**Myoelectric hand for people who keep their wrist**

**Who needs it**
- Orthopaedic workshops fit it to wearers who have lost all five digits but keep the wrist and a short remnant of the hand.
- First version: left hand, small adult. 200 a year.

**What it must do**
- Give a fingertip pinch, a key grip and a fist, controlled by the wearer's muscles. The wearer changes grip without the other hand.
- Close from flat to fist in 0.7 s, empty.
- Pinch with 11 N; key grip 18 N; carry 1 kg on any fingertip.
- Take a 50 N sideways knock near the thumb's end.
- If a digit is forced in its bending direction, it gives way and works on.
- The thumb stays across the palm where it was put, even without power.
- One key stops all drives, whatever the software does.
- 1.5 h of full grip on a charge. The wearer connects the charger one-handed.

**Fit**
- Reference remnant: 42 mm wide, 34 mm thick, reaching 32 mm ahead of the socket's wrist edge. Every limb differs.
- At most 95 mm across the knuckles, thumb aside, and 220 mm from wrist edge to middle fingertip.
- At most 370 g with batteries and everything worn on the skin.

**Use and care**
- Worn all day: sweat, dust, light rain. No immersion.
- Skin contact to ISO 10993-1.
- One service a year. A worn digit is replaced without a new socket.

**Cost**
- Build cost at most €7,000, without fitting.

**Our shop**
- Small precision maker with machining, grinding, sheet work, polymer moulding, printing and electronics assembly; outside suppliers for castings, forgings, extrusions, heat treatment, plating, textiles and standard parts.

---

**What the grips ask of the joints**

The tip joint will follow the knuckle about one to one, so a load at the tip works on both.

| Case | Working | Torque |
|---|---|---|
| 1 kg on a long fingertip, worst posture | 9.81 N × 110 mm of tip travel per radian | 1.08 Nm |
| 11 N pinch, index almost straight | 11 N × 100 mm | 1.10 Nm |
| 18 N key grip at the thumb's end | 18 N × 60.6 mm | 1.09 Nm |
| 50 N knock across the thumb | 50 N × 63 mm | 3.15 Nm on the swing axis |

**Finding room for six motors**

1. **Each digit carries its own motor.** Motors in the palm with tendons would make lighter fingers. But only about 55 mm lies between the remnant and the knuckle frame, and the cells and thumb drive need it. A worn digit would also have to be restrung. So a 10 × 24 mm coreless motor and a 16 mm reducer lie in a 10 mm bore in the first link. The link is 12 mm wide, which leaves 1 mm of wall at the sides.

2. **A sixth motor swings the thumb.** A thumb set by hand costs less, but changing grip would then need the other hand.

3. **The tip joint has no motor.** A 40 mm drive won't fit in an end link that reaches 34.3 or 39.5 mm from its axis to the fingertip. Two bowed strips per finger cross from the base to the end link and curl the tip as the knuckle bends. A stiff rod would do that too, but the bows also give a little when the tip meets something.

**Getting 1.3 Nm from a 10 mm motor**

4. **The reducer is made, not bought.** Its output must bear 2.2 mNm × 410 × 0.66 = 0.6 Nm at rated load; catalogue heads of this diameter bear about 0.15 Nm. A worm stage at 32% overall would give 2.2 mNm × 615 × 0.32 = 0.43 Nm. Four planetary stages of 1 + 42/12 = 4.5 share one ring gear. The last stage has planets 4.3 mm wide on 1.5 mm needle rollers, because each roller carries 0.6 / (3 × 2.7 mm) = 74 N.

5. **A bevel pair turns the drive onto the knuckle axis.** The wheel stands still and the pinion rolls round it, 8 teeth on 12. At an estimated 56% overall, 2.2 and 3.93 mNm become 2.2 × 615 × 0.56 = 0.76 Nm rated and 1.35 Nm peak. We rate the joint at 0.75 and 1.33 Nm. The pinion runs in two bronze bushes and its hexagon floats in the reducer, which therefore bears no side load. Flank pressure is high, an estimated 2,045 MPa at peak, so the pair is a service part.

**Letting a finger give way**

6. **A friction cone slips before the gears break.** A shear pin would need replacing after each fall. A screw clamps a 9° steel cone and the bevel wheel onto a bronze seat through 14 disc springs: two packs in series, seven discs each, 7 × 101 N. At friction 0.1 it slips at 707 × 0.1 × (3.3/sin 9° + 3.3) mm = 1.7 Nm, above the 1.33 Nm peak. Soft discs keep the force up as the seat wears.

**A thumb that stays put**

7. **A worm holds the swing.** Spur or bevel gears would need a brake or current. This worm has a 4.9° lead angle, below the 5.7° friction angle at 0.1, and turns the thumb through 92°. With a 67:1 gearmotor, 2.2 mNm × 67 × 20 × 0.32 gives 0.94 Nm. An encoder lets it stop in mid range. The knock puts 3.15 Nm / 7 mm = 450 N on the teeth, so worm and sector are case-hardened steel.

**A socket for one wearer**

8. **Shell and palm plate are sintered PA12.** A carbon laminate is stiffer, but needs a form and hours of handwork for each limb; the cost aim rules it out. The 1.6 mm outer wall is joined to a 1.2 mm inner socket that beds the liner. A milled aluminium frame ties the four fingers together and takes eight screws through the shell. Under it, a slot up to 5 mm high would let in rain and grit. A lip on the palm plate, 1.9 mm thick, fills all but 0.3 mm of its height; peelable silicone fills the rest, and the mouths of the four lead slots in the frame's underside.

9. **The liner is silicone,** for the skin. It holds two muscle electrodes and two moulded-in steel buttons for the wrist screws.

**Power, signals and leads**

10. **Two 520 mAh lithium cells give 7.4 V.** At rated torque, with friction carrying about half of it, five holding motors turn 5 × 7 Ω × (0.17 A)² = 1 W to heat, or 0.14 A from the cells. With 0.1 A for electronics and 0.01 A for five relays, 0.52 / 0.25 = 2.1 h. A magnetic contact suits one-handed charging. The key works a hardware latch that cuts the motor supply. The fingers would then drop their load, so the relays, which close when their current goes, short each digit's motor. Through 7 Ω and the relay's 2.5 Ω, 1 kg opens a finger at 1.08 × 9.5 / (0.00393 × 615)² = 1.76 rad/s, or 101°/s; friction, which carries about half the load, slows it to 49°/s.

11. **Each digit's two leads** run along the back of its motor, cross the knuckle in a loose loop and pass through an acetal bush to a plug.

**How the pieces are made at 200 hands a year**

- **Links, bases, frame, thumb drive housing:** milled 7075-T6, anodised. At 800 finger links a year, casting dies don't pay. The links' bores are finished while the block is still solid.
- **Gears:** 16MnCr5, case-hardened. The ring gear and carriers are nitrided 42CrMo4, which hardly moves in treatment.
- **Disc springs:** 14,000 a year justify a blanking die.
- **Bow springs and thumb anchor:** laser-cut; the anchor is then bent.
- **Bearing bushes:** turned phosphor bronze, with bore and seat in one chucking.
- **Fingertips:** silicone moulded over aluminium cores. The thumb's skin is injection-moulded TPU.
- **Pad and cuff:** neoprene in one size that stretches, so one tool for each serves all wearers.
- **Bought:** motors, cells, electrodes, needle rollers, vibration motor, contact, key and screws.

**Building it up**

1. Stack the greased reducer on its motor, add pinion and bush, slide the drive in from the link's far end and bond it.
2. Put sleeve, discs and bevel wheel into the head, and close it with the knuckle bushes.
3. Set the link in its base; fit axle, cone and screw. Run the coupling in, draw the discs flat, let the screw back 80° and lock the stop screw.
4. Fit the end link with its springs, then the cover.
5. Build the thumb onto its worm housing.
6. Fit port, cells, guard and controller in the shell, then fingers, liner and thumb unit. Plug in the leads.
7. Fill the mouths of the frame's four lead slots with silicone, lay more along the palm plate's edge and lip, close the plate, drive the wrist screws, and bond pad and cuff.

For service, undo the plate and wrist screws and lift the plate; its silicone peels off, and is laid anew at closing. Then unplug the fingers, undo the frame's eight screws and take the frame out. Two screws release each finger.

**Check against the brief**

| Target | Verdict |
|---|---|
| Three grips, changed without the other hand | Drives met: all digits and the thumb swing are driven. How two muscle signals choose a grip isn't in the model yet, and must be settled |
| Close in 0.7 s | Not shown: 90° at 171°/s is 0.53 s for the fingers, but that is almost the motor's idle speed; gear friction, the start and a low cell must be added, and the closing timed; a full thumb swing takes 92 / 80 = 1.15 s |
| 11 N, 18 N, 1 kg | Torque met at peak, 1.10 against 1.33 Nm, but above the rated 0.75 Nm, so the motor closes to it only in short pulls; holding it, even without help from friction, takes 1.10 Nm / (3.93 mNm per ampere × 615) = 0.46 A, under the rated 0.56 A; gear life at peak to be tested |
| 50 N knock | To be tested: estimated tooth contact 3,700 MPa, denting at 4,200 |
| Gives way when forced | To be tested: slip calculated at 1.7 Nm |
| Thumb holds unpowered | To be tested: the 4.9° lead angle locks at a friction of 0.1, but greased and plated flanks may have less; if it creeps, the worm needs a smaller lead angle |
| One key stops all drives | Met; the fingers then yield, but against their shorted motors: under 1 kg, 90° takes 1.8 s, or 0.9 s without help from friction. Whether that leaves time to set the load down is to be tested with 1 kg |
| 1.5 h of full grip | Not shown: 2.1 h with all five digits holding rated torque, but without help from friction each takes 0.75 / (0.00393 × 615) = 0.31 A, which leaves 0.9 h. If the measured current is above 0.22 A, larger cells are needed |
| One-handed charging | Met: magnetic contact |
| Reference remnant | Met: liner and socket follow it; the liner's inside is 42.2 mm wide, 33.9 mm thick in soft silicone, and reaches 32 mm ahead of the wrist edge |
| 95 mm wide | Met: about 84 mm |
| 220 mm long | Met: about 193 mm |
| 370 g | Missed: estimated 424 g; a drive in every digit costs this. One motor for all four fingers would save 3 × (10.5 g motor + about 6 g reducer) = 50 g, less its linkage, and still miss. Question to the buyer: may the hand weigh 424 g, or must the drives be designed anew? |
| Sweat, dust, rain | To be tested: of the slot under the knuckles, up to 5 mm high, the palm plate's lip leaves 0.3 mm, which silicone fills; the joint must pass a spray and dust test |
| ISO 10993-1 | To be tested |
| Yearly service | To be tested: bevels and last planetary stage have limited life at peak; it must be worked out for a year's grips, and gears that fall short enlarged or renewed at each service |
| Digit replaced, socket kept | Met; resetting a coupling also means taking the digit off |
| €7,000 | Not costed; parts and hours must be added up before release. Served by the sintered socket, one link for all four fingers, and one-size pad and cuff |

The thumb's leads also flex close to their smallest allowed radius, and need a bending test.

For the buyer: the model that follows keeps a drive in every digit, and doesn't have the lighter drives that 370 g would take. No hand can go to a wearer until it is settled how muscle signals choose a grip, the tests named above are passed and you have accepted the weight.

design.py (build123d, millimetres) builds the pieces and their assembly, and ends with product, the parts list, where each made piece names the folder of its shop programs. Its other words: bodies: what moves as one, the first standing still; joins: how the copies of a body hold; joints: a tree, each at 0 in the pose drawn; loops: pins that close a linkage; couples: gears, screws, belts and cables; order: each copy with the way it comes from, and how far; show: about six seconds of the product at work; stands: false if it is held, hung or bolted down; yearly: how many are made in a year; spec: the ratings, loads, sizes and flows of such a product; drives: what moves each axis; tools: tool points with their payload; harnesses: wires and cables with their ends, holds and runs, cut to length. Part 1 of 3:

FILE: design.py
"""Myoelectric prosthetic hand, left, on a socket for a partial hand: ten joints on six motors."""
from functools import cache
from math import acos, asin, atan, atan2, cos, degrees, hypot, pi, radians, sin, sqrt, tan

from build123d import *


CUT, KEEP = Mode.SUBTRACT, Mode.INTERSECT
SIDES = (1, -1)
SIDE = Plane.XZ  # side outlines are drawn as (x, z)

# ---- The hand's frame: x to the fingertips, y to the little finger, z out of the back; origin in the index knuckle
HAND = Pos(0, 0, 129.3) * Rot(0, 0, 135) * Rot(0, -34, 0) * Rot(-128, 0, 0)
FINGER_PITCH = 19.9
FINGERS = ("index", "middle", "ring", "little")
STAGGER = (0, 2, -1, -5)
FAN = (0, 0.5, 1.5, 3)
TIP_KIND = ("Short tip-1", "Long tip-1", "Long tip-2", "Short tip-2")
CORE_KIND = ("Tip core-1", "Long tip core-1", "Long tip core-2", "Tip core-2")
KNUCKLES = [Pos(x, k * FINGER_PITCH, 0) * Rot(0, 0, fan) for k, (x, fan) in enumerate(zip(STAGGER, FAN))]

# ---- A digit's frame: origin on its knuckle axis, x along it, z to its back
LINK = 47.5
REST_BEND = 29  # the end link, with the finger stretched
KNUCKLE_RANGE, MIDDLE_RANGE = 90, 90.5
HOUSING_HALF, HOUSING_END, HEAD_R = 6, 50.5, 7
HUMP, HUMP_FROM, HUMP_TO, BACK, BACK_EDGE = 8.8, 8, 30, 6.9, 3.8
VENTS, VENT_D = [(x, y) for x in (7.6, 12.5, 15, 17.5, 20) for y in (-2.3, 2.3)], 1.4
MOTOR_D, MOTOR_FACE, MOTOR_LENGTH = 10, 8, 40  # motor and planetary stages together
CAN_LENGTH, ROTOR_SHAFT_D, ROTOR_FLAT_X, ROTOR_PLAY = 24, 1, 0.4, 0.02  # the bare motor, its shaft's flat, and the play in the bonded pinion
SHAFT_D, SQUARE, SQUARE_EDGE, SQUARE_PLAY = 4, 2.8, 0.5, 0.1  # the swing gearhead's shaft, which floats in the worm
TANG, TANG_LENGTH, TANG_PLAY = 3, 3.4, 0.05  # the pinion's hexagon, which floats in the output carrier
LEAD_Z = 1.2  # where the leads leave the motor's end
LEADWAY_W, LEADWAY_TOP = 2, 6.3
LEAD_SLOT_W, LEAD_SLOT_X, LEAD_SLOT_TOP = 2.8, 1.4, 7
GRIP_D, GRIP_BORE, GRIP_Z, GRIP_FROM, GRIP_LENGTH = 1.9, 1.3, 5.9, 0.9, 6  # the sleeve that lines the leads' hole over the pinion, proud at both ends
LOCK_X, LOCK_ANGLE, LOCK_LENGTH = 10, 35, 3  # the set screw that locks the bonded ring gear
THROAT_D, THROAT_FROM, THROAT_TO = 9.3, 3.75, 6.65  # the pinion's room, between its two bushes
NOSE_BUSH_D, NOSE_BUSH_FLATS, NOSE_SEAT_FROM, PILOT_D, PILOT_FROM = 6, 3.9, 1, 2.5, 2.4
WHEEL_POCKET, SPRING_POCKET, WEB_BORE = (12.2, 2.1), (8.2, 2.1), 4.5  # diameter and floor, on either side of the head's web
DISC_RELIEF = (6.8, NOSE_BUSH_FLATS / 2)  # in the wheel pocket's floor, for the inner discs before they are drawn up
SEAT_D, SEAT_Y = 12.5, 5.05
TRUNNION_D, TRUNNION_Y = 5.6, 7.3
CAP_PLUG, CAP_DOME, CAP_WALL = 2.4, 2.4, 0.9
# Planetary reducer: four stages of 4.5 : 1 in one ring gear, in grease; suns and carriers float, so that the three planets share the load
GEAR_MODULE, SUN_TEETH, PLANET_TEETH, GEAR_PRESSURE, GEAR_THINNING = 0.2, 12, 15, 25, 0.015
RING_TEETH, ORBIT = SUN_TEETH + 2 * PLANET_TEETH, GEAR_MODULE * (SUN_TEETH + PLANET_TEETH) / 2
RING_LENGTH, STAGES, PLANET_ANGLES = MOTOR_LENGTH - CAN_LENGTH, 4, (30, 150, 270)
CARRIER_D, CARRIER_FLAT, PLANET_BORE, PLANET_PIN_D, GEAR_PRESS = 7.8, 2.25, 1.55, 1.5, 0.01
CARRIER_T, CARRIER_PINS, PLANET_W = 1.2, 1.4, 1.3  # plate, pins and planets of the three fast stages
OUTPUT_T, OUTPUT_PINS, WIDE_PLANET_W = 3.4, 4.4, 4.3  # and of the last stage
# Bevel pair, 1.5 : 1, in grease; the backlash comes off the pinion alone
BEVEL_MODULE, PINION_TEETH, WHEEL_TEETH, BEVEL_PRESSURE, BEVEL_SHIFT, BEVEL_BACKLASH = 1, 8, 12, 25, 0.1, 0.05
PINION_HEIGHTS, WHEEL_HEIGHTS = (1, -0.4, -1.05), (0.8, -0.62, -1.15)  # tip, the flank's foot and root, above the pitch cone
PINION_D, PINION_FRONT, PINION_BACK, PINION_COLLAR_D, PINION_HUB_D = 9, 4.2, 6.4, 6, 5.5
WHEEL_D, WHEEL_FRONT, WHEEL_BACK, DISH_D, DISH_Z = 11.9, 2.3, 4.9, 8.2, 4.1
SWELL, SWELL_FOOT_D, SWELL_TOP_D = 0.45, 10.5, 9  # of the wheel's back, behind the roots of its teeth
WHEEL_SIDES = (1, 1, 1, 1, -1)  # along y, for the fingers and the thumb
AXLE_D, THRUST_D, RUNNING_PLAY = 7, 8, 0.03
# Base and overload coupling
BASE_HALF, CHEEK_IN, BASE_BACK, BASE_FLOOR = 9, 6.35, 10, 7.2
BASE_TOP, BASE_BOTTOM, BASE_EDGE = 9, -5.5, 0.8
STOP_FACE, STOP_FROM, STOP_TO = BASE_FLOOR - 0.05, 2.5, 4.8  # heel and chin meet the base's floor just past 0 and 90 degrees
AXLE_HEAD_D, AXLE_HEAD, AXLE_SCREW_SUNK, AXLE_SCREW_CLEAR = 8, 0.6, 0.2, 2.7
AXLE_IN, AXLE_FLOAT = 4.7, 0.3
CONE_ANGLE, CONE_WEAR, HEX, HEX_PLAY = 9, 0.25, 4.5, 0.02
CONE_SEAT_D, CONE_FLANGE_D, CONE_FLANGE = 8, 9, 0.6
KNURL_D, KNURL_PITCH = CONE_SEAT_D + 0.05, 0.3  # the seat's straight knurl, drawn plain over its crests
DISC_D, DISC_BORE, DISC_T, DISC_FREE, DISC_FITTED, PACK_DISCS = 8, 3.2, 0.25, 0.6, 0.3, 7  # 101 N each, fitted on the flat of their curve
BACKING_D, BACKING_T, CONE_SCREW_LENGTH, STOP_SCREW_LENGTH = 7.9, 0.61, 16, 2
BASE_SCREW_Y, WINDOW_D = 4.8, 4
# Spring linkage
NEAR_ANCHOR, FAR_ANCHOR = (6.3, 3.8), (6.6, -3.2)  # from the knuckle axis, and from the middle axis in the end link
SPRING_T, BOW_W, BOW_R, EYE_R, SPRING_Y = 1.21, 1.6, 72, 2.25, 6.68
PIN_D, PIN_HEAD_D, PIN_HEAD, PIN_TIP_Y = 2, 3.2, 0.4, 6.15
LINK_HEAD_D, LINK_HEAD, LINK_TIP_Y = 2.8, 0.3, 5.8
FORK_IN, FORK_OUT, FORK_R, FORK_DEPTH, FORK_STEP, RECESS_X = 7.35, 8.85, 4.2, 10.2, 1.2, 3.8
RIB, RIB_FROM, RIB_Z, RIB_FILLET = 1, 1, 3.55, 1.2  # inside each cheek of the fork
LOBE_FACE, LOBE_FROM, LOBE_TO = RIB_FROM - 0.07, 2.9, 4.2  # the rib meets a lobe of the trunnion one degree behind the rest bend
NOSE_FROM, NOSE_END, NOSE_D = 9, 16, 10.8
SLEEVE_D, SLEEVE_TOP = 5, 9.25
SLEEVE_SPIGOT_D, SLEEVE_SEAT = 4, 0.45
SHORT_TIP, LONG_TIP, TIP_COLLAR = 34.3, 39.5, 0.8  # the lengths from the middle axis
CORE_D, CORE_POINT_D, CORE_TAPER, CORE_PAD, CORE_KEY_D = 6, 3.6, 5, 3.5, 2
SPIGOT, SPIGOT_DEPTH, CORE_THREAD = (6, 4), 1.5, 5
TIP_NAIL, TIP_NAIL_SIZE = Pos(-4.6, 0, 3.7) * Rot(0, 8, 0), (4.4, 3)  # from the tip's end
DEFLECTOR_X, DEFLECTOR_HALF = 8.2, 3.4
# Finger cover: x, then bottom and top of its room
COVER_ROOM = [(5, -5.85, 8.9), (HUMP_TO, -5.85, 6.75), (45, -5.85, 6.75)]
COVER_HALF, COVER_WALL, COVER_STRETCH = 7.45, 0.9, 0.15
COVER_ENDS = [(7.5, -9), (7.5, -3), (11, 4), (12.5, 12), (43.5, 12), (42.5, 2), (39, -3), (36.5, -9)]
SPRING_WAY = [(5, 0.6), (19, 0.8), (28, -1.1), (36, -4.6), (42, -9), (45, -9), (45, -2.2), (36, 1.2), (28, 3.2), (20, 5.1), (12, 6.6), (5, 7.4)]

# ---- Thumb root: z along the rotation axis toward the wrist, x out of the palm, y to the thumb side
ROOT = Pos(-55.5, 5, -20.5) * Rot(0, -12, 0) * Location(Plane((0, 0, 0), x_dir=(0, 0, -1), z_dir=(-1, 0, 0)))
THUMB_SWING, THUMB_RISE, SWING_RANGE, THUMB_RANGE = 60, 12.5, [-10, 82], 90
PLATFORM = ROOT * Rot(0, 0, THUMB_SWING)
THUMB = PLATFORM * Pos(THUMB_RISE, 0, 0)
THUMB_LOW, THUMB_HIGH, THUMB_EDGE, LUG_R = -7.5, 9, 1.6, 3.4
ARCH_X, ARCH_Z, ARCH_W, ARCH_DEPTH = -5.2, 2, 6.35, 1  # the recess under the axle, in the outer cheek
THUMB_WINDOW = (1, 5.6)  # the leads' gap between the lugs, along the axis
SWING_PIN_D, SWING_PIN_LENGTH, LUG_BUSH_D, LUG_BUSH_LENGTH, LUG_FLANGE = 3, 22, 4, 2.4, 0.5
WORM_MODULE, WORM_D, WORM_LENGTH, SECTOR_TEETH, SECTOR_W = 0.7, 8.1, 9, 20, 5
PRESSURE_ANGLE, WORM_TIP_D, WORM_JOURNAL_D = 20, 9.3, 5
WORM_X, WORM_Z = -(WORM_D + WORM_MODULE * SECTOR_TEETH) / 2, -2.5
LEAD_ANGLE, WORM_BACKLASH = degrees(atan(WORM_MODULE / WORM_D)), 0.08  # under 5 degrees: it locks itself
SECTOR_FLAT, SECTOR_SCREW_Y, SECTOR_THREAD, SECTOR_BORE = THUMB_RISE - BASE_BACK, 3.2, 3.9, SWING_PIN_D + 0.1
GUIDE_D, GUIDE_W, GUIDE_Y = 9.5, 1.5, WORM_LENGTH / 2 + 0.05
NUT_W, NUT_PITCH, NUT_HEX = 3, 0.5, 5  # the ring nut behind the inner guide, M10
BLOCK_SIDE = -GUIDE_Y - GUIDE_W
SWING_FACE = BLOCK_SIDE - NUT_W - 0.1
SWING_END = SWING_FACE - MOTOR_LENGTH + 2  # the encoder stands out of the tube
SWING_LOCK_Y, SWING_HALF, SWING_EDGE, BLOCK_TOP, SECTOR_SLOT = -11, 6.2, 3, -5.9, -8.5
FEET, FOOT_X, FOOT_T, FOOT_W = [(-25, -11.5), (-15, 6.5), (-37, 6.5)], WORM_X - SWING_HALF, 2.5, 6.1  # as (y, z)
SHEET, WEB_Y, WEB_X, BLOCK_END, FRONT_EAR = 1.21, 11.8, (-12.4, -7.4), 7.4, 3.1
EARS = (THUMB_LOW - LUG_FLANGE - 0.05, THUMB_HIGH + LUG_FLANGE + 0.05)  # inner faces
WEB_SCREW, EAR_SCREW, WEB_END = (-9.9, 4.6), (-10, -3), 1.5  # as (x, z) and (x, y)
CHANNEL, CHANNEL_D = (2, 4.8), WINDOW_D  # the thumb leads' way, as (y, z)
SPREAD_STOP_Y, OPPOSED_STOP, STOP_POST = 6.75, (-0.3, -6.5), 3.2  # edges that the base's flanks meet just past the swing's two ends
EYELET_D, EYELET_BORE, EYELET_LENGTH, EYELET_AT = 7, 5.8, 2.9, (-BASE_BACK - 0.2, 1.2, sum(THUMB_WINDOW) / 2)
SHEATH_SCREW_X = -0.2
# Sculpted bodies: x, y from and to, z from and to, fullness above and below, z of the widest line
SHEATH = [(-5, -6.6, 6.6, -7, 9.6, 5, 2.2, 2), (4, -7.2, 7.2, -7, 10, 4.5, 2.1, 2), (13, -7.8, 7.8, -7, 9.9, 3.4, 2, 2),
          (22, -8.4, 8.4, -6.9, 10.6, 2.7, 2, 2), (31, -9, 9, -6.9, 11.4, 2.4, 2, 2), (40, -9, 9, -7, 10.4, 2.5, 2, 1.5),
          (46, -8.2, 8.2, -7, 9.2, 2.6, 2, 1), (51, -7.2, 7.2, -6.7, 8, 2.8, 2, 0.8), (56, -5.2, 5.2, -4.2, 6.2, 2.3, 2, 1),
          (59.5, -2.9, 2.9, -1.2, 4.2, 2, 2, 1.5), (60.6, -0.8, 0.8, 1.1, 2.5, 2, 2, 1.8)]
NAIL, NAIL_SIZE, NAIL_DEPTH = 54.5, (7.5, 6.4), 0.5
THUMB_CORE, THUMB_CORE_R = 6, 5.55

# ---- Socket
SHELL = [(-2, -11, 70.7, -10, 11.8, 7, 4.2, 1), (-16, -11, 70.7, -13, 12, 6.2, 3.8, 0.5), (-30, -10, 69.5, -16.5, 12.6, 4.5, 3.2, -2),
         (-44, -8.4, 67, -19, 13.2, 3.3, 2.8, -4), (-58, -6.5, 64.5, -21.5, 13.6, 2.8, 2.5, -6), (-72, -3.5, 62, -24, 13.8, 2.6, 2.25, -7),
         (-86, -0.5, 59.5, -27.5, 14, 2.5, 2.4, -8), (-93, 1.2, 57.6, -27.4, 13.6, 2.45, 2.5, -7.8), (-100, 3, 55.5, -26, 12.9, 2.4, 2.5, -7.5),
         (-107, 3.5, 54.7, -25.2, 12.8, 2.35, 2.4, -7.4), (-114, 2.8, 55.3, -26, 13.6, 2.3, 2.3, -7.4)]
WALL, PAD, PAD_GAP, CUFF, HEM, HEM_W = 1.6, 1, 0.3, 1, 0.5, 1.4
GLUE_LINE = 0.03  # under pad and cuff
SEAM = [(2, -3), (-35, -6), (-60, -8.5), (-80, -11), (-120, -10)]  # between shell and palm plate, as (x, z)
RIM = [(-105.5, -40), (-104, -13), (-104.5, 0), (-107.5, 12), (-111, 24)]  # the wrist opening
CUFF_EDGE = [(-101.5, -7.5), (-98, -2.5), (-85, 5.5), (-69, 9), (-55, 10)]
CUFF_FRONT, CUFF_MID, CUFF_FLARE = (-63.5, 9.5), 30, (-90, 32)  # seen from the back, as x and half width
PLATE_NOTCH = [(-68.5, -40), (-43, -40), (-43, 15.5, 4), (-68.5, 15.5, 4)]  # for the thumb, as x, y and radius
PAD_NOTCH = [(-68.2, -40), (-57.3, -40), (-57.3, -6.2), (-47.3, -7.2, 2), (-47.3, -1.5, 2), (-43.3, 1, 2), (-43.3, 15.2, 5), (-68.2, 15.2, 5)]
FRAME_T, FRAME_END, BULKHEAD = 5.5, 7.5, 7.5
FRAME_WINDOW_D, FRAME_SLOT = 4.2, 2.5  # a finger's leads lift out through the slot with their plug on
SEAM_TEETH, SEAM_TOOTH_W = [(-30, -9.5), (-78, -14.8)], 10  # x and z of their ends; under the pad, they key the plate to the shell
SHELL_SCREW_Y, SHELL_SCREW_Z = 2.7, 11.2
SHELL_SCREW_CLEAR = 2.4  # ISO 273 medium, for the scatter of the sintered shell
PLATE_SCREW_X, PLATE_SCREW_Y, PLATE_SCREW_Z = -13.5, 8.4, -8.5
PLATE_LIP, LIP_GAP = 2, 0.3  # how far the palm plate's lip reaches back under the frame, and the joint between them, which silicone fills
WRIST_SCREW, WRIST_SCREW_Y = (-91, -8), (0.9, 57.9)
LUG_DEPTH, LUG_T = 1.5, 1.6  # of the palm plate's lugs, under the wrist screws' heads
ANCHOR_D, ANCHOR_T, ANCHOR_BOSS_D, ANCHOR_FLANGE, ANCHOR_PAD_D = 11.5, 2, 4, 0.6, 14.5  # buttons for the wrist screws, moulded into pads of the liner
ANCHOR_KEYS, ANCHOR_KEY_D, ANCHOR_KEY_R = 8, 2, 3.8  # the rubber flows through these
PORT = Location(Plane((-56.9, 0.3, 7.3), x_dir=(1, -0.1, 0.13), z_dir=(-0.1678, -0.69, 0.76)))
PORT_OVAL, PORT_SHIFT, PORT_DEPTH = (11.8, 7.2), 2, 3.2
CONTACT_D, CONTACT_BODY_D, CONTACT_SEAT, CONTACT_TOP = 9, 7, -0.8, 1.8
KEY_X, KEY_W, KEY_SEAT, KEY_TOP = 10, 3.5, -0.6, 2.2
LINER = [(-70.5, 25, 35, -9, -3, 2, 2, -6), (-71.2, 14, 45.5, -15.5, 3.5, 2.3, 2.3, -6), (-74.5, 8, 51.5, -20, 8, 2.4, 2.4, -6.5),
         (-82, 6.8, 52.4, -23.8, 11.3, 2.4, 2.4, -7), (-92, 6.8, 52, -25.3, 11.6, 2.4, 2.5, -7.5), (-104, 6, 52.4, -23.2, 10.3, 2.35, 2.4, -7.4),
         (-117, 5.5, 51, -23.8, 10.4, 2.2, 2.2, -7.5), (-134, 5, 50, -26.5, 6.4, 2.2, 2.2, -10.5), (-154, 4.5, 50, -30.8, 2.6, 2.1, 2.1, -14.5),
         (-175, 4, 50.5, -35.5, -0.8, 2.1, 2.1, -18), (-198, 3, 51.5, -41.8, -4, 2.1, 2.1, -22)]
LINER_LIP = [(x, 6 - rise, 52.3 + rise, -23.1 - rise, 10.1 + rise / 2, 2.35, 2.4, -7.4) for x, rise in ((-104.7, -0.4), (-105.2, 0.7), (-106, 0.7), (-106.7, -0.4))]
LINER_END = Plane((-191, 8, -30), z_dir=(-1, 0.1, 0.05))
LINER_WALLS = (1.5,) * 6 + (1.15,) + (0.9,) * 4  # by row: it thins from the socket to the forearm
ELECTRODE, ELECTRODE_AT, ELECTRODE_Y, ELECTRODE_FLANGE = (7, 11), (-79, -7), (6.6, 52.6), 1.8
POCKET_REACH, POCKET_MOUTH, POCKET_GAP = 5, 3.8, 7.2  # an electrode's pocket opens through the inner socket, over its leads, and into the anchor's seat
CUP_PLAY, CUP_WALL = 0.1, 1.2  # the inner socket, half on the shell and half on the palm plate, which beds the liner all round
WELL_Y, WELL_Z, WELL_WALL, WELL_PLAY = -10.5, (-11.5, 11.2), 1.1, 0.3  # round the thumb's root, in its frame; it shuts the notch off from the electronics
WELL_STEP = (0.5, 2.4)  # depth and length of a rebate in the swing housing; the well's floor follows it under the cell's way in
CELL, CELL_AT, CELL_SWELL = (35, 20, 8), [(-39, 16.5, 1.5), (-39.5, 43.6, 1.5)], 0.9
CELL_BED = (4, 8)  # two strips for each cell's tape, from its middle
GUARD_X, GUARD_Y, GUARD_T, LEDGE = (-43.5, -22.5), (4.9, 55.2), 0.5, 1.2  # the sheet between cells and board, and its two ledges
GUARD_Z = CELL_AT[0][2] - CELL_SWELL
BOARD_W, BOARD_ENDS, BOARD_T, BOARD_AT = 20, (-36, 31.5), 1, (-33.5, 30.25, -3.2)  # its sockets face the palm, and its aerial stands out past the cells
BOARD_HOLES = [(-6.3, -29), (0, 28.5)]
BOARD_CORNERS = (6, 10), (5, 3)  # cut off for the little finger's leads and for the shell's side
BOARD_RIB = (-8, 0), (-3.3, -2.1)  # backs the board where the plugs are pushed in
SOCKETS = {  # place on the board, turn and nets
    **{f"J{n}": (0.5, y, 90, (f"M{n}A", f"M{n}B")) for n, y in enumerate((-22, -14, 12.3, 19), 1)},
    "J5": (-6.2, -6.5, 90, ("M5A", "M5B")), "J6": (-6.2, 12.6, 90, ("M6A", "M6B", "+3V3", "GND", "TURN1", "TURN2")), "BT1": (5.4, 0, 90, ("VBAT", "GND", "MID", "MID", "NTC", "GND")),
    "J8": (-6.2, -13, 90, ("+3V3", "EMG1", "GND")), "J9": (-6.2, 21.2, 90, ("+3V3", "EMG2", "GND")), "J10": (-6, 2.8, 270, ("+3V3", "VIB")),
    "J11": (-6.2, -20.5, 90, ("CHARGE", "GND", "KEY", "GND"))}
BUZZER_D, BUZZER_T, BUZZER_AT = 8, 2.7, (-61.2, 31, 10.5)
M2_CLEAR, M2_SINK, INSERT_D, INSERT_LENGTH, POST_D = 2.2, 4.5, 3, 4, 6.4


# ---- Features
def rod(d, a, b, mode=Mode.ADD, d2=None):
    """A cylinder, or a cone, from point a to point b."""
    way = Vector(b) - Vector(a)
    plane = Plane(a, z_dir=way)
    add(Solid.make_cylinder(d / 2, way.length, plane) if d2 is None else Solid.make_cone(d / 2, d2 / 2, way.length, plane), mode=mode)


def block(xs, ys, zs, mode=Mode.ADD, at=Location()):
    low = Vector(min(xs), min(ys), min(zs))
    add(at * Solid.make_box(*(Vector(max(xs), max(ys), max(zs)) - low), Plane(low)), mode=mode)


def point(place, *xyz):
    return (place * Pos(*xyz)).position


def outline(corners):
    """A face through corners (u, v) or (u, v, radius)."""
    with BuildSketch() as sketch:
        with BuildLine():
            Polyline([c[:2] for c in corners], close=True)
        make_face()
        for corner in corners:
            if len(corner) > 2:
                fillet(sketch.vertices().sort_by_distance((*corner[:2], 0))[0], corner[2])
    return sketch.face()


def across(face, y0, y1, mode=Mode.ADD):
    """Extrudes a side outline from y0 to y1."""
    extrude(Pos(0, y0, 0) * (SIDE * face), y1 - y0, dir=(0, 1, 0), mode=mode)


def turned(profile):
    """A piece revolved about z from its (r, z) profile."""
    with BuildPart() as part:
        revolve(SIDE * outline(profile), Axis.Z)
    return part.part


def section(x, y0, y1, z0, z1, above, below, mid, count=32):
    points = []
    for k in range(count):
        c, s = cos(2 * pi * (k + 0.5) / count - 0.3), sin(2 * pi * (k + 0.5) / count - 0.3)
        full, high = (above, z1 - mid) if s > 0 else (below, mid - z0)
        r = (abs(c) ** full + abs(s) ** full) ** (-1 / full)
        points.append(Vector(x, (y0 + y1) / 2 + (y1 - y0) / 2 * r * c, mid + high * r * s))
    return Wire([Edge.make_spline(points, periodic=True, parameters=list(range(count + 1)))])


def sculpt(rows, inset=0.0):
    """A smooth solid through the rows, smaller all round by inset."""
    return Solid.make_loft([section(x, y0 + inset, y1 - inset, z0 + inset, z1 - inset, *rest) for x, y0, y1, z0, z1, *rest in rows])


def frame_at(x, half, z0, z1, below, above):
    """A rounded rectangle across x."""
    return Plane.YZ.offset(x) * outline([(-half, z0, below), (half, z0, below), (half, z1, above), (-half, z1, above)])


def zone(*curves):
    """All that lies, seen from the side, inside curves joined by straight lines."""
    with BuildPart() as part:
        with BuildSketch(SIDE):
            with BuildLine():
                for curve, following in zip(curves, curves[1:] + curves[:1]):
                    if len(curve) > 1:
                        Spline(*curve)
                    if curve[-1] != following[0]:
                        Line(curve[-1], following[0])
            make_face()
        extrude(amount=120, both=True)
    return part.part


# ---- Digit: first link
LOCK_WAY = Vector(0, sin(radians(LOCK_ANGLE)), cos(radians(LOCK_ANGLE)))


def drive_housing(side):
    """What the first links of finger and thumb share; the wheel lies on that side."""
    with BuildPart() as part:
        across(outline([(0.6 - HEAD_R, 0), (HOUSING_END, 0), (HOUSING_END, BACK), (HUMP_TO, BACK, 40), (HUMP_FROM, HUMP, 40), (0.6 - HEAD_R, HUMP, 6.5)]), -HOUSING_HALF, HOUSING_HALF)
        fillet([e for e in part.edges() if abs(e.center().Y) > 1 and e.center().Z > 0.1 and e.center().X < HOUSING_END - 0.1], BACK_EDGE)
        rod(2 * HEAD_R, (0, -HOUSING_HALF, 0), (0, HOUSING_HALF, 0))
        heel = [(0.2 - HEAD_R, 0), (-STOP_FACE, STOP_FROM), (-STOP_FACE, STOP_TO, 1), (0, STOP_TO)]
        across(outline([*heel, *((z, x, *r) for x, z, *r in heel[::-1])]), -HOUSING_HALF, HOUSING_HALF)  # end stops
        with BuildSketch(Plane.YZ):  # round belly
            Circle(HOUSING_HALF)
            Rectangle(3 * HOUSING_HALF, HOUSING_HALF + 1, align=(Align.CENTER, Align.MIN), mode=CUT)
        extrude(amount=HOUSING_END)
        rod(WEB_BORE, (0, -BASE_HALF, 0), (0, BASE_HALF, 0), CUT)
        for s, (d, floor) in ((side, WHEEL_POCKET), (-side, SPRING_POCKET)):
            rod(d, (0, s * floor, 0), (0, s * BASE_HALF, 0), CUT)
            rod(SEAT_D, (0, s * SEAT_Y, 0), (0, s * BASE_HALF, 0), CUT)
        rod(DISC_RELIEF[0], (0, side * DISC_RELIEF[1], 0), (0, side * BASE_HALF, 0), CUT)
        rod(NOSE_BUSH_D, (NOSE_SEAT_FROM, 0, 0), (THROAT_FROM, 0, 0), CUT)
        rod(THROAT_D, (THROAT_FROM, 0, 0), (THROAT_TO, 0, 0), CUT)
        rod(MOTOR_D, (THROAT_TO, 0, 0), (HOUSING_END, 0, 0), CUT)
        rod(MOTOR_D, (HOUSING_END - 0.3, 0, 0), (HOUSING_END, 0, 0), CUT, MOTOR_D + 0.6)
        block((THROAT_TO, HOUSING_END), (-LEADWAY_W / 2, LEADWAY_W / 2), (0, LEADWAY_TOP), CUT)
        rod(GRIP_D, (0, 0, GRIP_Z), (MOTOR_FACE, 0, GRIP_Z), CUT)
        rod(GRIP_D, (MOTOR_FACE, 0, GRIP_Z), (MOTOR_FACE + 0.3 * GRIP_D, 0, GRIP_Z), CUT, 0)
        extrude(frame_at(LEAD_SLOT_X, LEAD_SLOT_W / 2, -12, LEAD_SLOT_TOP, 1.2, 1.2), 10, dir=(-1, 0, 0), mode=CUT)
        rod(2, (LOCK_X, 0, 0), Vector(LOCK_X, 0, 0) + LOCK_WAY * 12, CUT)
        for x, y in VENTS:
            rod(VENT_D, (x, y, 0), (x, y, HUMP), CUT)
    return part.part


def trunnion_outline():
    """Round, with a lobe for the backward stop; drawn as the end link lies at rest."""
    with BuildSketch() as sketch:
        Circle(TRUNNION_D / 2)
        add(outline([(LOBE_FACE, 0), (LOBE_FACE, LOBE_TO), (-0.8, LOBE_TO, 1), (-2.4, 1.4)]))
        with Locations((LOBE_FACE + RIB_FILLET, LOBE_FROM)):
            Circle(RIB_FILLET + 0.01, mode=CUT)
    return sketch.face()


def make_finger_housing():
    with BuildPart() as barrel:  # keeps the springs' far eyes on their pins
        rod(2 * HOUSING_HALF - 0.2, (LINK, -HOUSING_HALF, 0), (LINK, HOUSING_HALF, 0))
        split(bisect_by=Plane.YZ.offset(HOUSING_END), keep=Keep.BOTTOM)
        split(bisect_by=Plane.XY, keep=Keep.BOTTOM)
        rod(MOTOR_D + 1, (0, 0, 0), (HOUSING_END, 0, 0), CUT)
    with BuildPart() as part:
        add([drive_housing(WHEEL_SIDES[0]), barrel.part])
        for s in SIDES:
            across(Pos(LINK, 0) * Rot(0, 0, -REST_BEND) * trunnion_outline(), *sorted((s * (HOUSING_HALF - 0.6), s * TRUNNION_Y)))
            rod(SLEEVE_SPIGOT_D, (LINK, s * (TRUNNION_Y - SLEEVE_SEAT), 0), (LINK, s * TRUNNION_Y, 0), CUT)
        rod(2, (LINK, -TRUNNION_Y, 0), (LINK, TRUNNION_Y, 0), CUT)
    return part.part


def make_thumb_housing():
    with BuildPart() as part:
        add(drive_housing(WHEEL_SIDES[4]))
        rod(1.6, (SHEATH_SCREW_X, 0, GRIP_Z), (SHEATH_SCREW_X, 0, HUMP), CUT)
    return part.part


def cap(length, rim, edge):
    """Plugs a motor bore along z from its mouth; the leads turn round inside it and leave by the notch."""
    r, room = MOTOR_D / 2 - 0.05, MOTOR_D / 2 - CAP_WALL
    with BuildPart() as part:
        add(turned([(room, -CAP_PLUG), (r - 0.2, -CAP_PLUG), (r, 0.4 - CAP_PLUG), (r, 0), (rim, 0), (rim, length, edge), (0, length), (0, CAP_DOME - CAP_WALL), (room, CAP_DOME - CAP_WALL)]))
        block((0, 8), (-1.3, 1.3), (-CAP_PLUG, 0), CUT)
        block((0, r - 0.1), (-1.3, 1.3), (0, 0.7), CUT)
    return part.part


def make_motor_cap():
    return cap(CAP_DOME, HOUSING_HALF + 0.2, 2)


def make_thumb_core():
    return cap(THUMB_CORE, THUMB_CORE_R, 5.4)


# ---- Digit: drive
def ring(outside, bore):
    return turned([(bore / 2, outside[0][1]), *outside, (bore / 2, outside[-1][1])])


def square(flats):
    with BuildSketch() as sketch:
        RectangleRounded(flats, flats, SQUARE_EDGE)
    return sketch.face()


def hexagon(flats):
    with BuildSketch() as sketch:
        RegularPolygon(flats / 2, 6, major_radius=False)
    return sketch.face()


BONDED_R, RELIEVED_R = MOTOR_D / 2 - 0.01, MOTOR_D / 2 - 0.12  # in the motor bore, and at its floor, where no reamer reaches


def gearmotor(output_d):
    """Its face at z = 0 and its body toward +z."""
    r, joint = BONDED_R, RING_LENGTH
    return turned([(output_d / 2 + 0.02, 0), (RELIEVED_R, 0), (RELIEVED_R, 0.55), (r, 0.7), (r, joint - 0.2), (r - 0.2, joint), (r, joint + 0.2), (r, MOTOR_LENGTH),
                   (0, MOTOR_LENGTH), (0, 5), (output_d / 2 + 0.02, 5)])


def make_gearmotor():
    """Of a digit's gearmotor only the motor is bought; its face, at z = 0, closes the ring gear."""
    bore = ROTOR_SHAFT_D / 2 + 0.02
    return turned([(bore, 0), (BONDED_R - 0.15, 0), (BONDED_R, 0.3), (BONDED_R, CAN_LENGTH), (0, CAN_LENGTH), (0, 5), (bore, 5)])


def make_gearmotor_shaft():
    with BuildPart() as part:
        rod(ROTOR_SHAFT_D, (0, 0, -CARRIER_PINS), (0, 0, 4.95))
        chamfer(part.edges().sort_by(Axis.Z)[0], 0.15)
        block((ROTOR_FLAT_X, ROTOR_SHAFT_D), (-ROTOR_SHAFT_D, ROTOR_SHAFT_D), (-CARRIER_PINS, 0), CUT)
    return part.part


def make_swing_gearmotor_shaft():
    with BuildPart() as part:
        rod(SHAFT_D, (0, 0, 0), (0, 0, 4.95))
        extrude(square(SQUARE), -SWING_FACE, dir=(0, 0, -1))
        chamfer(part.faces().sort_by(Axis.Z)[0].edges(), 0.2)
    return part.part


def gear_radius(teeth, modules=0.0):
    return GEAR_MODULE * (teeth / 2 + modules)


def spur_outline(teeth, root=-1.25, crest=1.0, thicker=-GEAR_THINNING):
    """Involute teeth with round roots, one of them toward +x; root and crest in modules from the pitch circle."""
    pitch, alpha, involute = gear_radius(teeth), radians(GEAR_PRESSURE), lambda a: tan(a) - a
    base, bottom, top = pitch * cos(alpha), gear_radius(teeth, root), gear_radius(teeth, crest)
    foot, head = max(base, bottom), min(top, gear_radius(teeth, 1))

    def spot(k, r, side=0):
        a = 2 * pi * k / teeth + side * ((pi * GEAR_MODULE / 2 + thicker) / 2 / pitch + involute(alpha) - involute(acos(min(base / r, 1))))
        return r * cos(a), r * sin(a)

    with BuildSketch() as sketch:
        with BuildLine():
            for k in range(teeth):
                for s in SIDES:
                    ThreePointArc(*(spot(k, r, s) for r in (foot, pitch, head)))
                ThreePointArc(spot(k, head, -1), spot(k, top), spot(k, head, 1))
                ThreePointArc(spot(k, foot, 1), spot(k + 0.5, bottom), spot(k + 1, foot, -1))
        make_face()
    return sketch.face()


PLANETS = [Rot(0, 0, angle) * Pos(ORBIT, 0, 0) for angle in PLANET_ANGLES]
SUN_LENGTH, LONG_SUN_LENGTH, ROLLER_LENGTH = CARRIER_T + CARRIER_PINS, CARRIER_T + OUTPUT_PINS, OUTPUT_T + OUTPUT_PINS
RING_GEAR = [(BONDED_R - 0.15, 0), (BONDED_R, 0.4), (BONDED_R, RING_LENGTH)]


def ring_teeth():
    return spur_outline(RING_TEETH, -1, 1.25, GEAR_THINNING)


def sun_seat():
    """Tight on a sun's tips and flanks."""
    return spur_outline(SUN_TEETH, -1.25, 1 - GEAR_PRESS / GEAR_MODULE, -GEAR_THINNING - GEAR_PRESS)


def make_ring_gear():
    with BuildPart() as part:
        add(ring(RING_GEAR, 0))
        extrude(ring_teeth(), RING_LENGTH, dir=(0, 0, 1), mode=CUT)
    return part.part


def spur_gear(teeth, width, bore=0.0):
    with BuildPart() as part:
        extrude(spur_outline(teeth), width, dir=(0, 0, 1))
        if bore:
            Hole(bore / 2)
    return part.part


def rotor_seat():
    """Fits the motor's shaft and its flat."""
    with BuildSketch() as sketch:
        Circle((ROTOR_SHAFT_D + ROTOR_PLAY) / 2)
        split(bisect_by=Plane.YZ.offset(ROTOR_FLAT_X + ROTOR_PLAY / 2), keep=Keep.BOTTOM)
    return sketch.face()


def make_motor_pinion():
    """Driven by the shaft's flat; it is slid on and bonded, since the motor bears no pressing force."""
    with BuildPart() as part:
        add(spur_gear(SUN_TEETH, PLANET_W))
        extrude(rotor_seat(), PLANET_W, dir=(0, 0, 1), mode=CUT)
    return part.part


def make_sun():
    return spur_gear(SUN_TEETH, SUN_LENGTH)


def make_long_sun():
    return spur_gear(SUN_TEETH, LONG_SUN_LENGTH)


def make_planet():
    return spur_gear(PLANET_TEETH, PLANET_W, PLANET_BORE)


def make_wide_planet():
    return spur_gear(PLANET_TEETH, WIDE_PLANET_W, PLANET_BORE)


def make_carrier():
    """Its pins are cut from the solid; the next stage's sun is pressed by its teeth into the plate."""
    with BuildPart() as part:
        with BuildSketch():
            Circle(CARRIER_D / 2)
            RegularPolygon(CARRIER_FLAT, len(PLANETS), major_radius=False, rotation=PLANET_ANGLES[0], mode=KEEP)
            add(sun_seat(), mode=CUT)
        extrude(amount=CARRIER_T)
        for place in PLANETS:
            rod(PLANET_PIN_D, point(place, 0, 0, CARRIER_T), point(place, 0, 0, CARRIER_T + CARRIER_PINS))
    return part.part


def make_output_carrier():
    """Three needle rollers are pressed into it; the flats of its socket face them."""
    with BuildPart() as part:
        with BuildSketch():
            Circle(CARRIER_D / 2)
            add(hexagon(TANG), mode=CUT)
            with Locations(*PLANETS):
                Circle((PLANET_PIN_D - GEAR_PRESS) / 2, mode=CUT)
        extrude(amount=OUTPUT_T)
    return part.part


def make_planet_pin():
    r = PLANET_PIN_D / 2
    return ring([(r - 0.15, 0), (r, 0.15), (r, ROLLER_LENGTH - 0.15), (r - 0.15, ROLLER_LENGTH)], 0)


TOOTH_SHIFT = 2 * BEVEL_SHIFT * tan(radians(BEVEL_PRESSURE))
PINION_GEAR = (PINION_TEETH, WHEEL_TEETH, pi / 2 - TOOTH_SHIFT + BEVEL_BACKLASH / BEVEL_MODULE, PINION_HEIGHTS)  # with the gap's width in modules
WHEEL_GEAR = (WHEEL_TEETH, PINION_TEETH, pi / 2 + TOOTH_SHIFT, WHEEL_HEIGHTS)


def cone_angle(teeth, mate, height):
    """Of the cone from the apex that lies height above the pitch circle."""
    return atan2(teeth, mate) + atan2(height, BEVEL_MODULE * hypot(teeth, mate) / 2)


def tip_cone(gear, front, outside):
    slope = tan(cone_angle(*gear[:2], gear[3][0]))
    return [(front * slope, front), (outside / 2, outside / 2 / slope)]


def gap_side(gear, z):
    """Round root and spherical involute flank of a tooth gap toward +x, where they cross the plane z from the apex."""
    teeth, mate, width, (tip, foot, root) = gear
    base = asin(sin(cone_angle(teeth, mate, 0)) * cos(radians(BEVEL_PRESSURE)))
    involute = lambda a: acos(cos(a) / cos(base)) / sin(base) - acos(tan(base) / tan(a))
    flank = []
    for k in range(7):
        cone = cone_angle(teeth, mate, foot + (tip + 0.05 - foot) * k / 6)
        turn = width / teeth + involute(cone) - involute(cone_angle(teeth, mate, 0))
        flank.append((z * tan(cone) * cos(turn), z * tan(cone) * sin(turn)))
    bottom, half = z * tan(cone_angle(teeth, mate, root)), flank[0][1]
    with BuildLine() as side:
        CenterArc((bottom + half, 0), half, 180, -90)
        Line((bottom + half, half), flank[0])
        Spline(*flank)
    return side.wire()


def tooth_gaps(gear):
    """Cuts gaps that taper to the apex; a tooth lies toward +x."""
    with BuildPart() as gap:
        for z in (2, 7):
            side = gap_side(gear, z)
            with BuildSketch(Plane.XY.offset(z)):
                with BuildLine():
                    add(side)
                    Line(side @ 1, ((side @ 1).X + z / 4, 0))
                    mirror(about=Plane.XZ)
                make_face()
        loft(ruled=True)
    with PolarLocations(0, gear[0], 180 / gear[0]):
        add(gap.part, mode=CUT)


HUB_R, JOURNAL_R = (PINION_HUB_D - RUNNING_PLAY) / 2, (AXLE_D - RUNNING_PLAY) / 2
PILOT_R = (PILOT_D - RUNNING_PLAY) / 2
PINION_PILOT = [(PILOT_R - 0.25, PILOT_FROM), (PILOT_R, PILOT_FROM + 0.25), (PILOT_R, PINION_FRONT)]
PINION_RIM = [*tip_cone(PINION_GEAR, PINION_FRONT, PINION_D), (PINION_D / 2, PINION_BACK)]
PINION_HUB = [(PINION_COLLAR_D / 2, PINION_BACK), (PINION_COLLAR_D / 2, THROAT_TO - RUNNING_PLAY), (HUB_R, THROAT_TO - RUNNING_PLAY), (HUB_R, MOTOR_FACE - 0.1)]
WHEEL_RIM = [*tip_cone(WHEEL_GEAR, WHEEL_FRONT, WHEEL_D), (WHEEL_D / 2, WHEEL_BACK)]


def swell(y):
    """The slope of the wheel's back from the level y, which the knuckle bushes follow."""
    return [(SWELL_FOOT_D / 2, y), (SWELL_TOP_D / 2, y + SWELL)]

def make_bevel_pinion():
    """Cut on its own solid shaft, which runs in two bushes; the reducer only turns its hexagon."""
    with BuildPart() as part:
        add(ring(PINION_RIM + PINION_HUB, 0))
        tooth_gaps(PINION_GEAR)
        add(ring(PINION_PILOT, 0))
        extrude(Pos(0, 0, THROAT_TO) * hexagon(TANG - TANG_PLAY), MOTOR_FACE + TANG_LENGTH - THROAT_TO)
    return part.part


PINION_BUSH = [(RELIEVED_R, THROAT_TO), (RELIEVED_R, THROAT_TO + 0.5), (BONDED_R, THROAT_TO + 0.6), (BONDED_R, MOTOR_FACE)]
NOSE_BUSH = [(NOSE_BUSH_D / 2 - 0.15, WEB_BORE / 2 + 0.05), (NOSE_BUSH_D / 2 + 0.012, WEB_BORE / 2 + 0.3), (NOSE_BUSH_D / 2 + 0.012, THROAT_FROM),
             (NOSE_BUSH_D / 2 + 0.5, THROAT_FROM), (NOSE_BUSH_D / 2 + 0.5, PINION_FRONT - 0.05)]


def make_pinion_bush():
    return ring(PINION_BUSH, PINION_HUB_D)


def make_nose_bush():
    """Its flats clear the wheel and the disc springs."""
    with BuildPart() as part:
        add(ring(NOSE_BUSH, PILOT_D))
        Box(MOTOR_D, NOSE_BUSH_FLATS, 2 * PINION_FRONT, mode=KEEP)
    return part.part


def make_bevel_wheel():
    with BuildPart() as part:
        add(ring([*WHEEL_RIM, *swell(WHEEL_BACK), (JOURNAL_R, WHEEL_BACK + SWELL), (JOURNAL_R, CHEEK_IN)], 0))
        rod(DISH_D, (0, 0, 0), (0, 0, DISH_Z), CUT)
        tooth_gaps(WHEEL_GEAR)
        extrude(hexagon(HEX), CHEEK_IN, mode=CUT)
    return part.part


# Overload coupling: one screw runs through axle, disc springs, thrust sleeve and wheel into the cone, and all of them slip together.
# Two packs of soft discs in series press the ground cone and the wheel on a bronze seat with 708 N. In the gears' plain grease (friction 0.1)
# it slips at 1.7 N m when new, and at 1.5 N m when the seat is worn out. It is run in, drawn up until the discs lie flat, and let back 80 degrees;
# the stop screw in the cone is then locked against the screw's tip, and keeps that height. A digit comes off the frame to be set again.
DISC_PACK = DISC_FITTED + (PACK_DISCS - 1) * DISC_T
AXLE_SINK = 5.6 + 2 * AXLE_SCREW_SUNK
AXLE = [(JOURNAL_R - 0.3, AXLE_IN), (JOURNAL_R, AXLE_IN + 0.3), (JOURNAL_R, BASE_HALF - AXLE_HEAD), (AXLE_HEAD_D / 2, BASE_HALF - AXLE_HEAD), (AXLE_HEAD_D / 2, BASE_HALF)]
THRUST_FROM, THRUST_TO, THRUST_R = BACKING_T + DISC_PACK - AXLE_IN, DISH_Z - DISC_PACK, WEB_BORE / 2 - 0.1
THRUST_SLEEVE = [(THRUST_R - 0.1, THRUST_FROM), (THRUST_R, THRUST_FROM + 0.3), (THRUST_R, THRUST_TO)]
CONE_TIP, CONE_SHOULDER = DISH_Z + CONE_WEAR, CHEEK_IN + CONE_WEAR


def cone_radius(y):
    return AXLE_D / 2 - (BASE_HALF - y) * tan(radians(CONE_ANGLE))


CONE_BLANK = [(HEX / 2 - 0.2, CONE_TIP), (cone_radius(CONE_SHOULDER), CONE_TIP + 0.5), (cone_radius(CONE_SHOULDER), CONE_SHOULDER), (AXLE_D / 2, BASE_HALF)]
CONE_SEAT = [(CONE_SEAT_D / 2 - 0.15, CHEEK_IN), (KNURL_D / 2, CHEEK_IN + 0.3), (KNURL_D / 2, BASE_HALF - CONE_FLANGE),
             (CONE_FLANGE_D / 2, BASE_HALF - CONE_FLANGE), (CONE_FLANGE_D / 2, BASE_HALF)]


def make_cone_seat():
    """Pressed into the cheek, where its knurl carries the digit's torque; it takes the wear, and can be renewed."""
    return turned([(cone_radius(CHEEK_IN), CHEEK_IN), *CONE_SEAT, (cone_radius(BASE_HALF), BASE_HALF)])


def make_plain_axle():
    with BuildPart() as part:
        add(ring(AXLE, 0))
        with Locations((0, 0, BASE_HALF)):
            CounterSinkHole(AXLE_SCREW_CLEAR / 2, AXLE_SINK / 2, counter_sink_angle=90)
    return part.part


def make_thrust_sleeve():
    return ring(THRUST_SLEEVE, AXLE_SCREW_CLEAR)


def make_disc_spring():
    """At its free height, with its inner edge on z = 0; a pack is drawn into its two seats by as much as they squeeze it."""
    bore, rim, rise = DISC_BORE / 2, DISC_D / 2, DISC_FREE - DISC_T
    return turned([(bore, 0), (rim, rise), (rim, DISC_FREE), (bore, DISC_T)])


def backing_outline():
    with BuildSketch() as sketch:
        Circle(BACKING_D / 2)
        Circle(AXLE_SCREW_CLEAR / 2, mode=CUT)
    return sketch.face()


def make_backing_washer():
    """Carries the rim of the outer pack, which is wider than the axle."""
    with BuildPart() as part:
        extrude(backing_outline(), BACKING_T)
    return part.part


def make_friction_cone():
    """Its hexagon holds the wheel until the cone slips in the cheek."""
    with BuildPart() as flats:
        rod(AXLE_D, (0, 0, 0), (0, 0, CONE_SHOULDER))
        extrude(hexagon(HEX - HEX_PLAY), CONE_SHOULDER, mode=CUT)
    with BuildPart() as part:
        add(ring(CONE_BLANK, 2.5))
        add(flats.part, mode=CUT)
    return part.part


BUSH_R, THRUST_Y = SEAT_D / 2 + 0.015, CHEEK_IN - RUNNING_PLAY
KNUCKLE_BUSH = [(BUSH_R - 0.1, SEAT_Y), (BUSH_R, SEAT_Y + 0.2), (BUSH_R, HOUSING_HALF), (THRUST_D / 2 + 0.1, HOUSING_HALF), (THRUST_D / 2 - 0.1, THRUST_Y)]


def make_knuckle_bush():
    """Its dished face clears the wheel on one side; on the other it takes the backing washer until the discs are drawn up."""
    return ring([*swell(SEAT_Y)[::-1], *KNUCKLE_BUSH], AXLE_D)


# ---- Digit: base
def clevis(side):
    """The slot for the first link, the bore for the cone's seat on the wheel's side, and the axle's on the other."""
    block((-BASE_FLOOR, 12), (-CHEEK_IN, CHEEK_IN), (-12, 12), CUT)
    rod(CONE_SEAT_D, (0, 0, 0), (0, side * BASE_HALF, 0), CUT)
    rod(CONE_FLANGE_D + 0.1, (0, side * (BASE_HALF - CONE_FLANGE), 0), (0, side * BASE_HALF, 0), CUT)
    rod(AXLE_D, (0, 0, 0), (0, -side * BASE_HALF, 0), CUT)
    rod(AXLE_HEAD_D + 0.2, (0, -side * (BASE_HALF - AXLE_HEAD - AXLE_FLOAT), 0), (0, -side * BASE_HALF, 0), CUT)


def make_finger_base():
    ax, az = NEAR_ANCHOR
    with BuildPart() as part:
        across(outline([(-BASE_BACK, BASE_BOTTOM), (4, BASE_BOTTOM, 5), (10, 5.8, 2.8), (1, BASE_TOP, 12), (-BASE_BACK, BASE_TOP)]), -BASE_HALF, BASE_HALF)
        fillet([e for e in part.edges() if abs(e.center().Y) > 1 and e.center().X > 0.1 - BASE_BACK], BASE_EDGE)
        clevis(WHEEL_SIDES[0])
        block((RECESS_X, 12), (-FORK_IN, FORK_IN), (-12, 12), CUT)  # room for the springs' eyes
        rod(PIN_D, (ax, -BASE_HALF, az), (ax, BASE_HALF, az), CUT)
        rod(WINDOW_D, (-BASE_BACK, 0, 0), (-BASE_FLOOR, 0, 0), CUT)
        for s in SIDES:
            rod(2, (-BASE_BACK, s * BASE_SCREW_Y, 0), (-BASE_FLOOR, s * BASE_SCREW_Y, 0), CUT)
    return part.part


# ---- Finger: end link and springs
END = Pos(LINK, 0, 0) * Rot(0, REST_BEND, 0)
SPRING_CHORD = point(END, FAR_ANCHOR[0], 0, FAR_ANCHOR[1]) - Vector(NEAR_ANCHOR[0], 0, NEAR_ANCHOR[1])
BOW_DROP = sqrt((BOW_R - BOW_W / 2 + EYE_R) ** 2 - SPRING_CHORD.length ** 2 / 4)  # of the bow's centre; its inner edge touches both eyes


def spring_outline():
    """Two eyes on x, and the bow between them."""
    eyes, centre = (Vector(), Vector(SPRING_CHORD.length, 0)), Vector(SPRING_CHORD.length / 2, -BOW_DROP)
    with BuildSketch() as sketch:
        with Locations(centre):
            Circle(BOW_R + BOW_W / 2)
            Circle(BOW_R - BOW_W / 2 + 0.02, mode=CUT)
        Polygon(centre, *(2 * eye - centre for eye in eyes[::-1]), align=None, mode=KEEP)
        with Locations(*eyes):
            Circle(EYE_R)
        fillet([v for v in sketch.vertices() if abs((Vector(v) - centre).length - BOW_R - BOW_W / 2) < 0.001], EYE_R)
    return sketch.face()


def make_bow_spring():
    """Of hard strip, with closed eyes. When the coupling slips in the fist it bears 137 N: 520 MPa pulled, 1060 MPa pushed."""
    with BuildPart() as part:
        extrude(spring_outline(), SPRING_T / 2, both=True)
        with Locations((0, 0), (SPRING_CHORD.length, 0)):
            Hole(PIN_D / 2)
    return part.part


def pin_profile(tip, face, head_d, head):
    journal, seat = PIN_D / 2 - 0.025, PIN_D / 2 + 0.012
    return [(journal - 0.2, tip), (journal, tip + 0.2), (journal, FORK_IN - 0.05), (seat, FORK_IN + 0.05), (seat, face), (head_d / 2, face), (head_d / 2, face + head)]


# Both pins are pressed in from outside, up to their heads; the first link's sides keep the eyes on them.
ANCHOR_PIN, LINK_PIN = pin_profile(PIN_TIP_Y, BASE_HALF, PIN_HEAD_D, PIN_HEAD), pin_profile(LINK_TIP_Y, FORK_OUT - LINK_HEAD, LINK_HEAD_D, LINK_HEAD)


def make_anchor_pin():
    return ring(ANCHOR_PIN, 0)


def make_link_pin():
    return ring(LINK_PIN, 0)


SLEEVE = [(SLEEVE_SPIGOT_D / 2 - 0.005, TRUNNION_Y - SLEEVE_SEAT + 0.05), (SLEEVE_SPIGOT_D / 2 - 0.005, TRUNNION_Y), (SLEEVE_D / 2 - 0.13, TRUNNION_Y),
          (SLEEVE_D / 2 - 0.03, TRUNNION_Y + 0.2), (SLEEVE_D / 2 - 0.03, SLEEVE_TOP)]


def make_pivot_sleeve():
    """Its spigot centres it in the trunnion and carries the joint's load; the screw only holds it in."""
    with BuildPart() as part:
        add(ring(SLEEVE, 0))
        with Locations((0, 0, SLEEVE_TOP)):
            CounterSinkHole(M2_CLEAR / 2, M2_SINK / 2, counter_sink_angle=90)
    return part.part


def spigot_section(play=0.0):
    """It keeps the fingertip from turning."""
    with BuildSketch() as sketch:
        SlotOverall(SPIGOT[0] - play, SPIGOT[1] - play)
    return Plane.YZ.offset(NOSE_END) * sketch.face()


def make_end_link():
    r = NOSE_D / 2
    with BuildPart() as part:
        loft([frame_at(-FORK_R - 1, FORK_OUT, -r, r, 1, 1), frame_at(NOSE_FROM, FORK_OUT, -r, r, 1, 1), frame_at(NOSE_FROM + 3, FORK_OUT - 0.9, -r, r, 3, 3),
              frame_at(NOSE_END, r, -r, r, r - 0.2, r - 0.2)], ruled=True)
        across(outline([(-FORK_R, -3.3, 3.5), (FAR_ANCHOR[0], -r - 0.3), (NOSE_END + 1, -r - 0.3), (NOSE_END + 1, r + 0.3), (NOSE_FROM + 1, r + 0.3), (-FORK_R, 3.6, 3.5)]), -10, 10, KEEP)
        block((-8, FORK_DEPTH), (RIB - FORK_IN, FORK_IN - RIB), (-8, 8), CUT)
        block((-8, RIB_FROM), (-FORK_IN, FORK_IN), (-8, 8), CUT)
        extrude(frame_at(0, FORK_IN, -8, RIB_Z, RIB_FILLET, RIB_FILLET), FORK_DEPTH - FORK_STEP, dir=(1, 0, 0), mode=CUT)
        rod(SLEEVE_D, (0, -10, 0), (0, 10, 0), CUT)
        for s in SIDES:
            with Locations(Plane((FAR_ANCHOR[0], s * FORK_OUT, FAR_ANCHOR[1]), z_dir=(0, s, 0))):
                CounterBoreHole(PIN_D / 2, LINK_HEAD_D / 2 + 0.1, LINK_HEAD, FORK_OUT)
        extrude(spigot_section(), SPIGOT_DEPTH, dir=(-1, 0, 0), mode=CUT)
        rod(M2_CLEAR, (0, 0, 0), (NOSE_END, 0, 0), CUT)
    return part.part


def make_deflector():
    """Closes the gap over the motor cap; the tip's screw holds it."""
    r = NOSE_D / 2
    with BuildPart() as part:
        across(outline([(DEFLECTOR_X + 0.8, -3), (FORK_DEPTH, -3), (FORK_DEPTH, r + 0.05), (NOSE_END - 2, r + 0.05), (NOSE_END - 2, r + 0.9, 0.5),
                        (6.6, r + 1.6, 0.5), (6.6, r + 0.5), (DEFLECTOR_X, 3), (DEFLECTOR_X, -1.7)]), -DEFLECTOR_HALF, DEFLECTOR_HALF)
        with Locations(Plane((DEFLECTOR_X, 0, 0), z_dir=(-1, 0, 0))):
            CounterSinkHole(M2_CLEAR / 2, M2_SINK / 2, counter_sink_angle=90)
    return part.part


TIP_ROOT, SPIGOT_END = NOSE_END + TIP_COLLAR, NOSE_END - SPIGOT_DEPTH + 0.1


def core_profile(end):
    """As (r, x), from its point to the collar's seat."""
    x, r = end - CORE_PAD, NOSE_D / 2 - 0.15
    return [(CORE_POINT_D / 2 - 0.7, x), (CORE_POINT_D / 2, x - 0.7), (CORE_D / 2, x - CORE_TAPER), (CORE_D / 2, TIP_ROOT), (r, TIP_ROOT), (r, NOSE_END)]


def core_key(end):
    """The cross hole that the rubber flows through."""
    return end - CORE_PAD - CORE_TAPER - CORE_KEY_D


def core_body(end):
    with BuildPart() as part:
        revolve(outline([(end - CORE_PAD, 0), *((x, r) for r, x in core_profile(end)), (NOSE_END, 0)]), Axis.X)
        extrude(spigot_section(0.06), NOSE_END - SPIGOT_END, dir=(-1, 0, 0))
        rod(CORE_KEY_D, (core_key(end), -CORE_D, 0), (core_key(end), CORE_D, 0), CUT)
    return part.part


def tip_core(end):
    with BuildPart() as part:
        add(core_body(end))
        rod(2, (SPIGOT_END, 0, 0), (SPIGOT_END + CORE_THREAD, 0, 0), CUT)
        rod(1.6, (SPIGOT_END, 0, 0), (SPIGOT_END + CORE_THREAD + 1, 0, 0), CUT)
    return part.part


def make_tip_core():
    return tip_core(SHORT_TIP)


def make_long_tip_core():
    return tip_core(LONG_TIP)


def nail(place, size):
    """Sinks an oval nail."""
    with BuildPart() as dent:
        for rise, flare in ((0, 0), (3, 4)):
            with BuildSketch(Plane(place).offset(rise)):
                Ellipse(size[0] + flare, size[1] + flare)
        loft()
    add(dent.part, mode=CUT)


def tip_skin(end):
    """Round at its root; the pad rises to the nail's edge."""
    r, run = NOSE_D / 2, end - TIP_ROOT
    rows = [(0, r, -r, r), (0.25, r, -r, r - 0.1), (0.5, r - 0.1, 0.1 - r, r - 0.5), (0.72, 4.8, -4.3, 4.4), (0.89, 3.7, -2.2, 3.9), (0.975, 2.2, -0.1, 3.3), (1, 0.7, 1.3, 2.3)]
    with BuildPart() as part:
        add(sculpt([(TIP_ROOT + t * run, -half, half, z0, z1, 2 + t * (1 - t) * 3, 2, (z0 + z1) / 2) for t, half, z0, z1 in rows]))
        nail(Pos(end, 0, 0) * TIP_NAIL, TIP_NAIL_SIZE)
    return part.part


def fingertip(end):
    """Moulded over its primed core."""
    with BuildPart() as part:
        add(tip_skin(end))
        add(core_body(end), mode=CUT)
    return part.part


def make_short_tip():
    return fingertip(SHORT_TIP)


def make_long_tip():
    return fingertip(LONG_TIP)


def cover_body(grow):
    with BuildPart() as part:
        loft([frame_at(x, COVER_HALF + grow, z0 - grow, z1 + grow, 3 + grow, 4.3 + grow) for x, z0, z1 in COVER_ROOM], ruled=True)
    return part.part
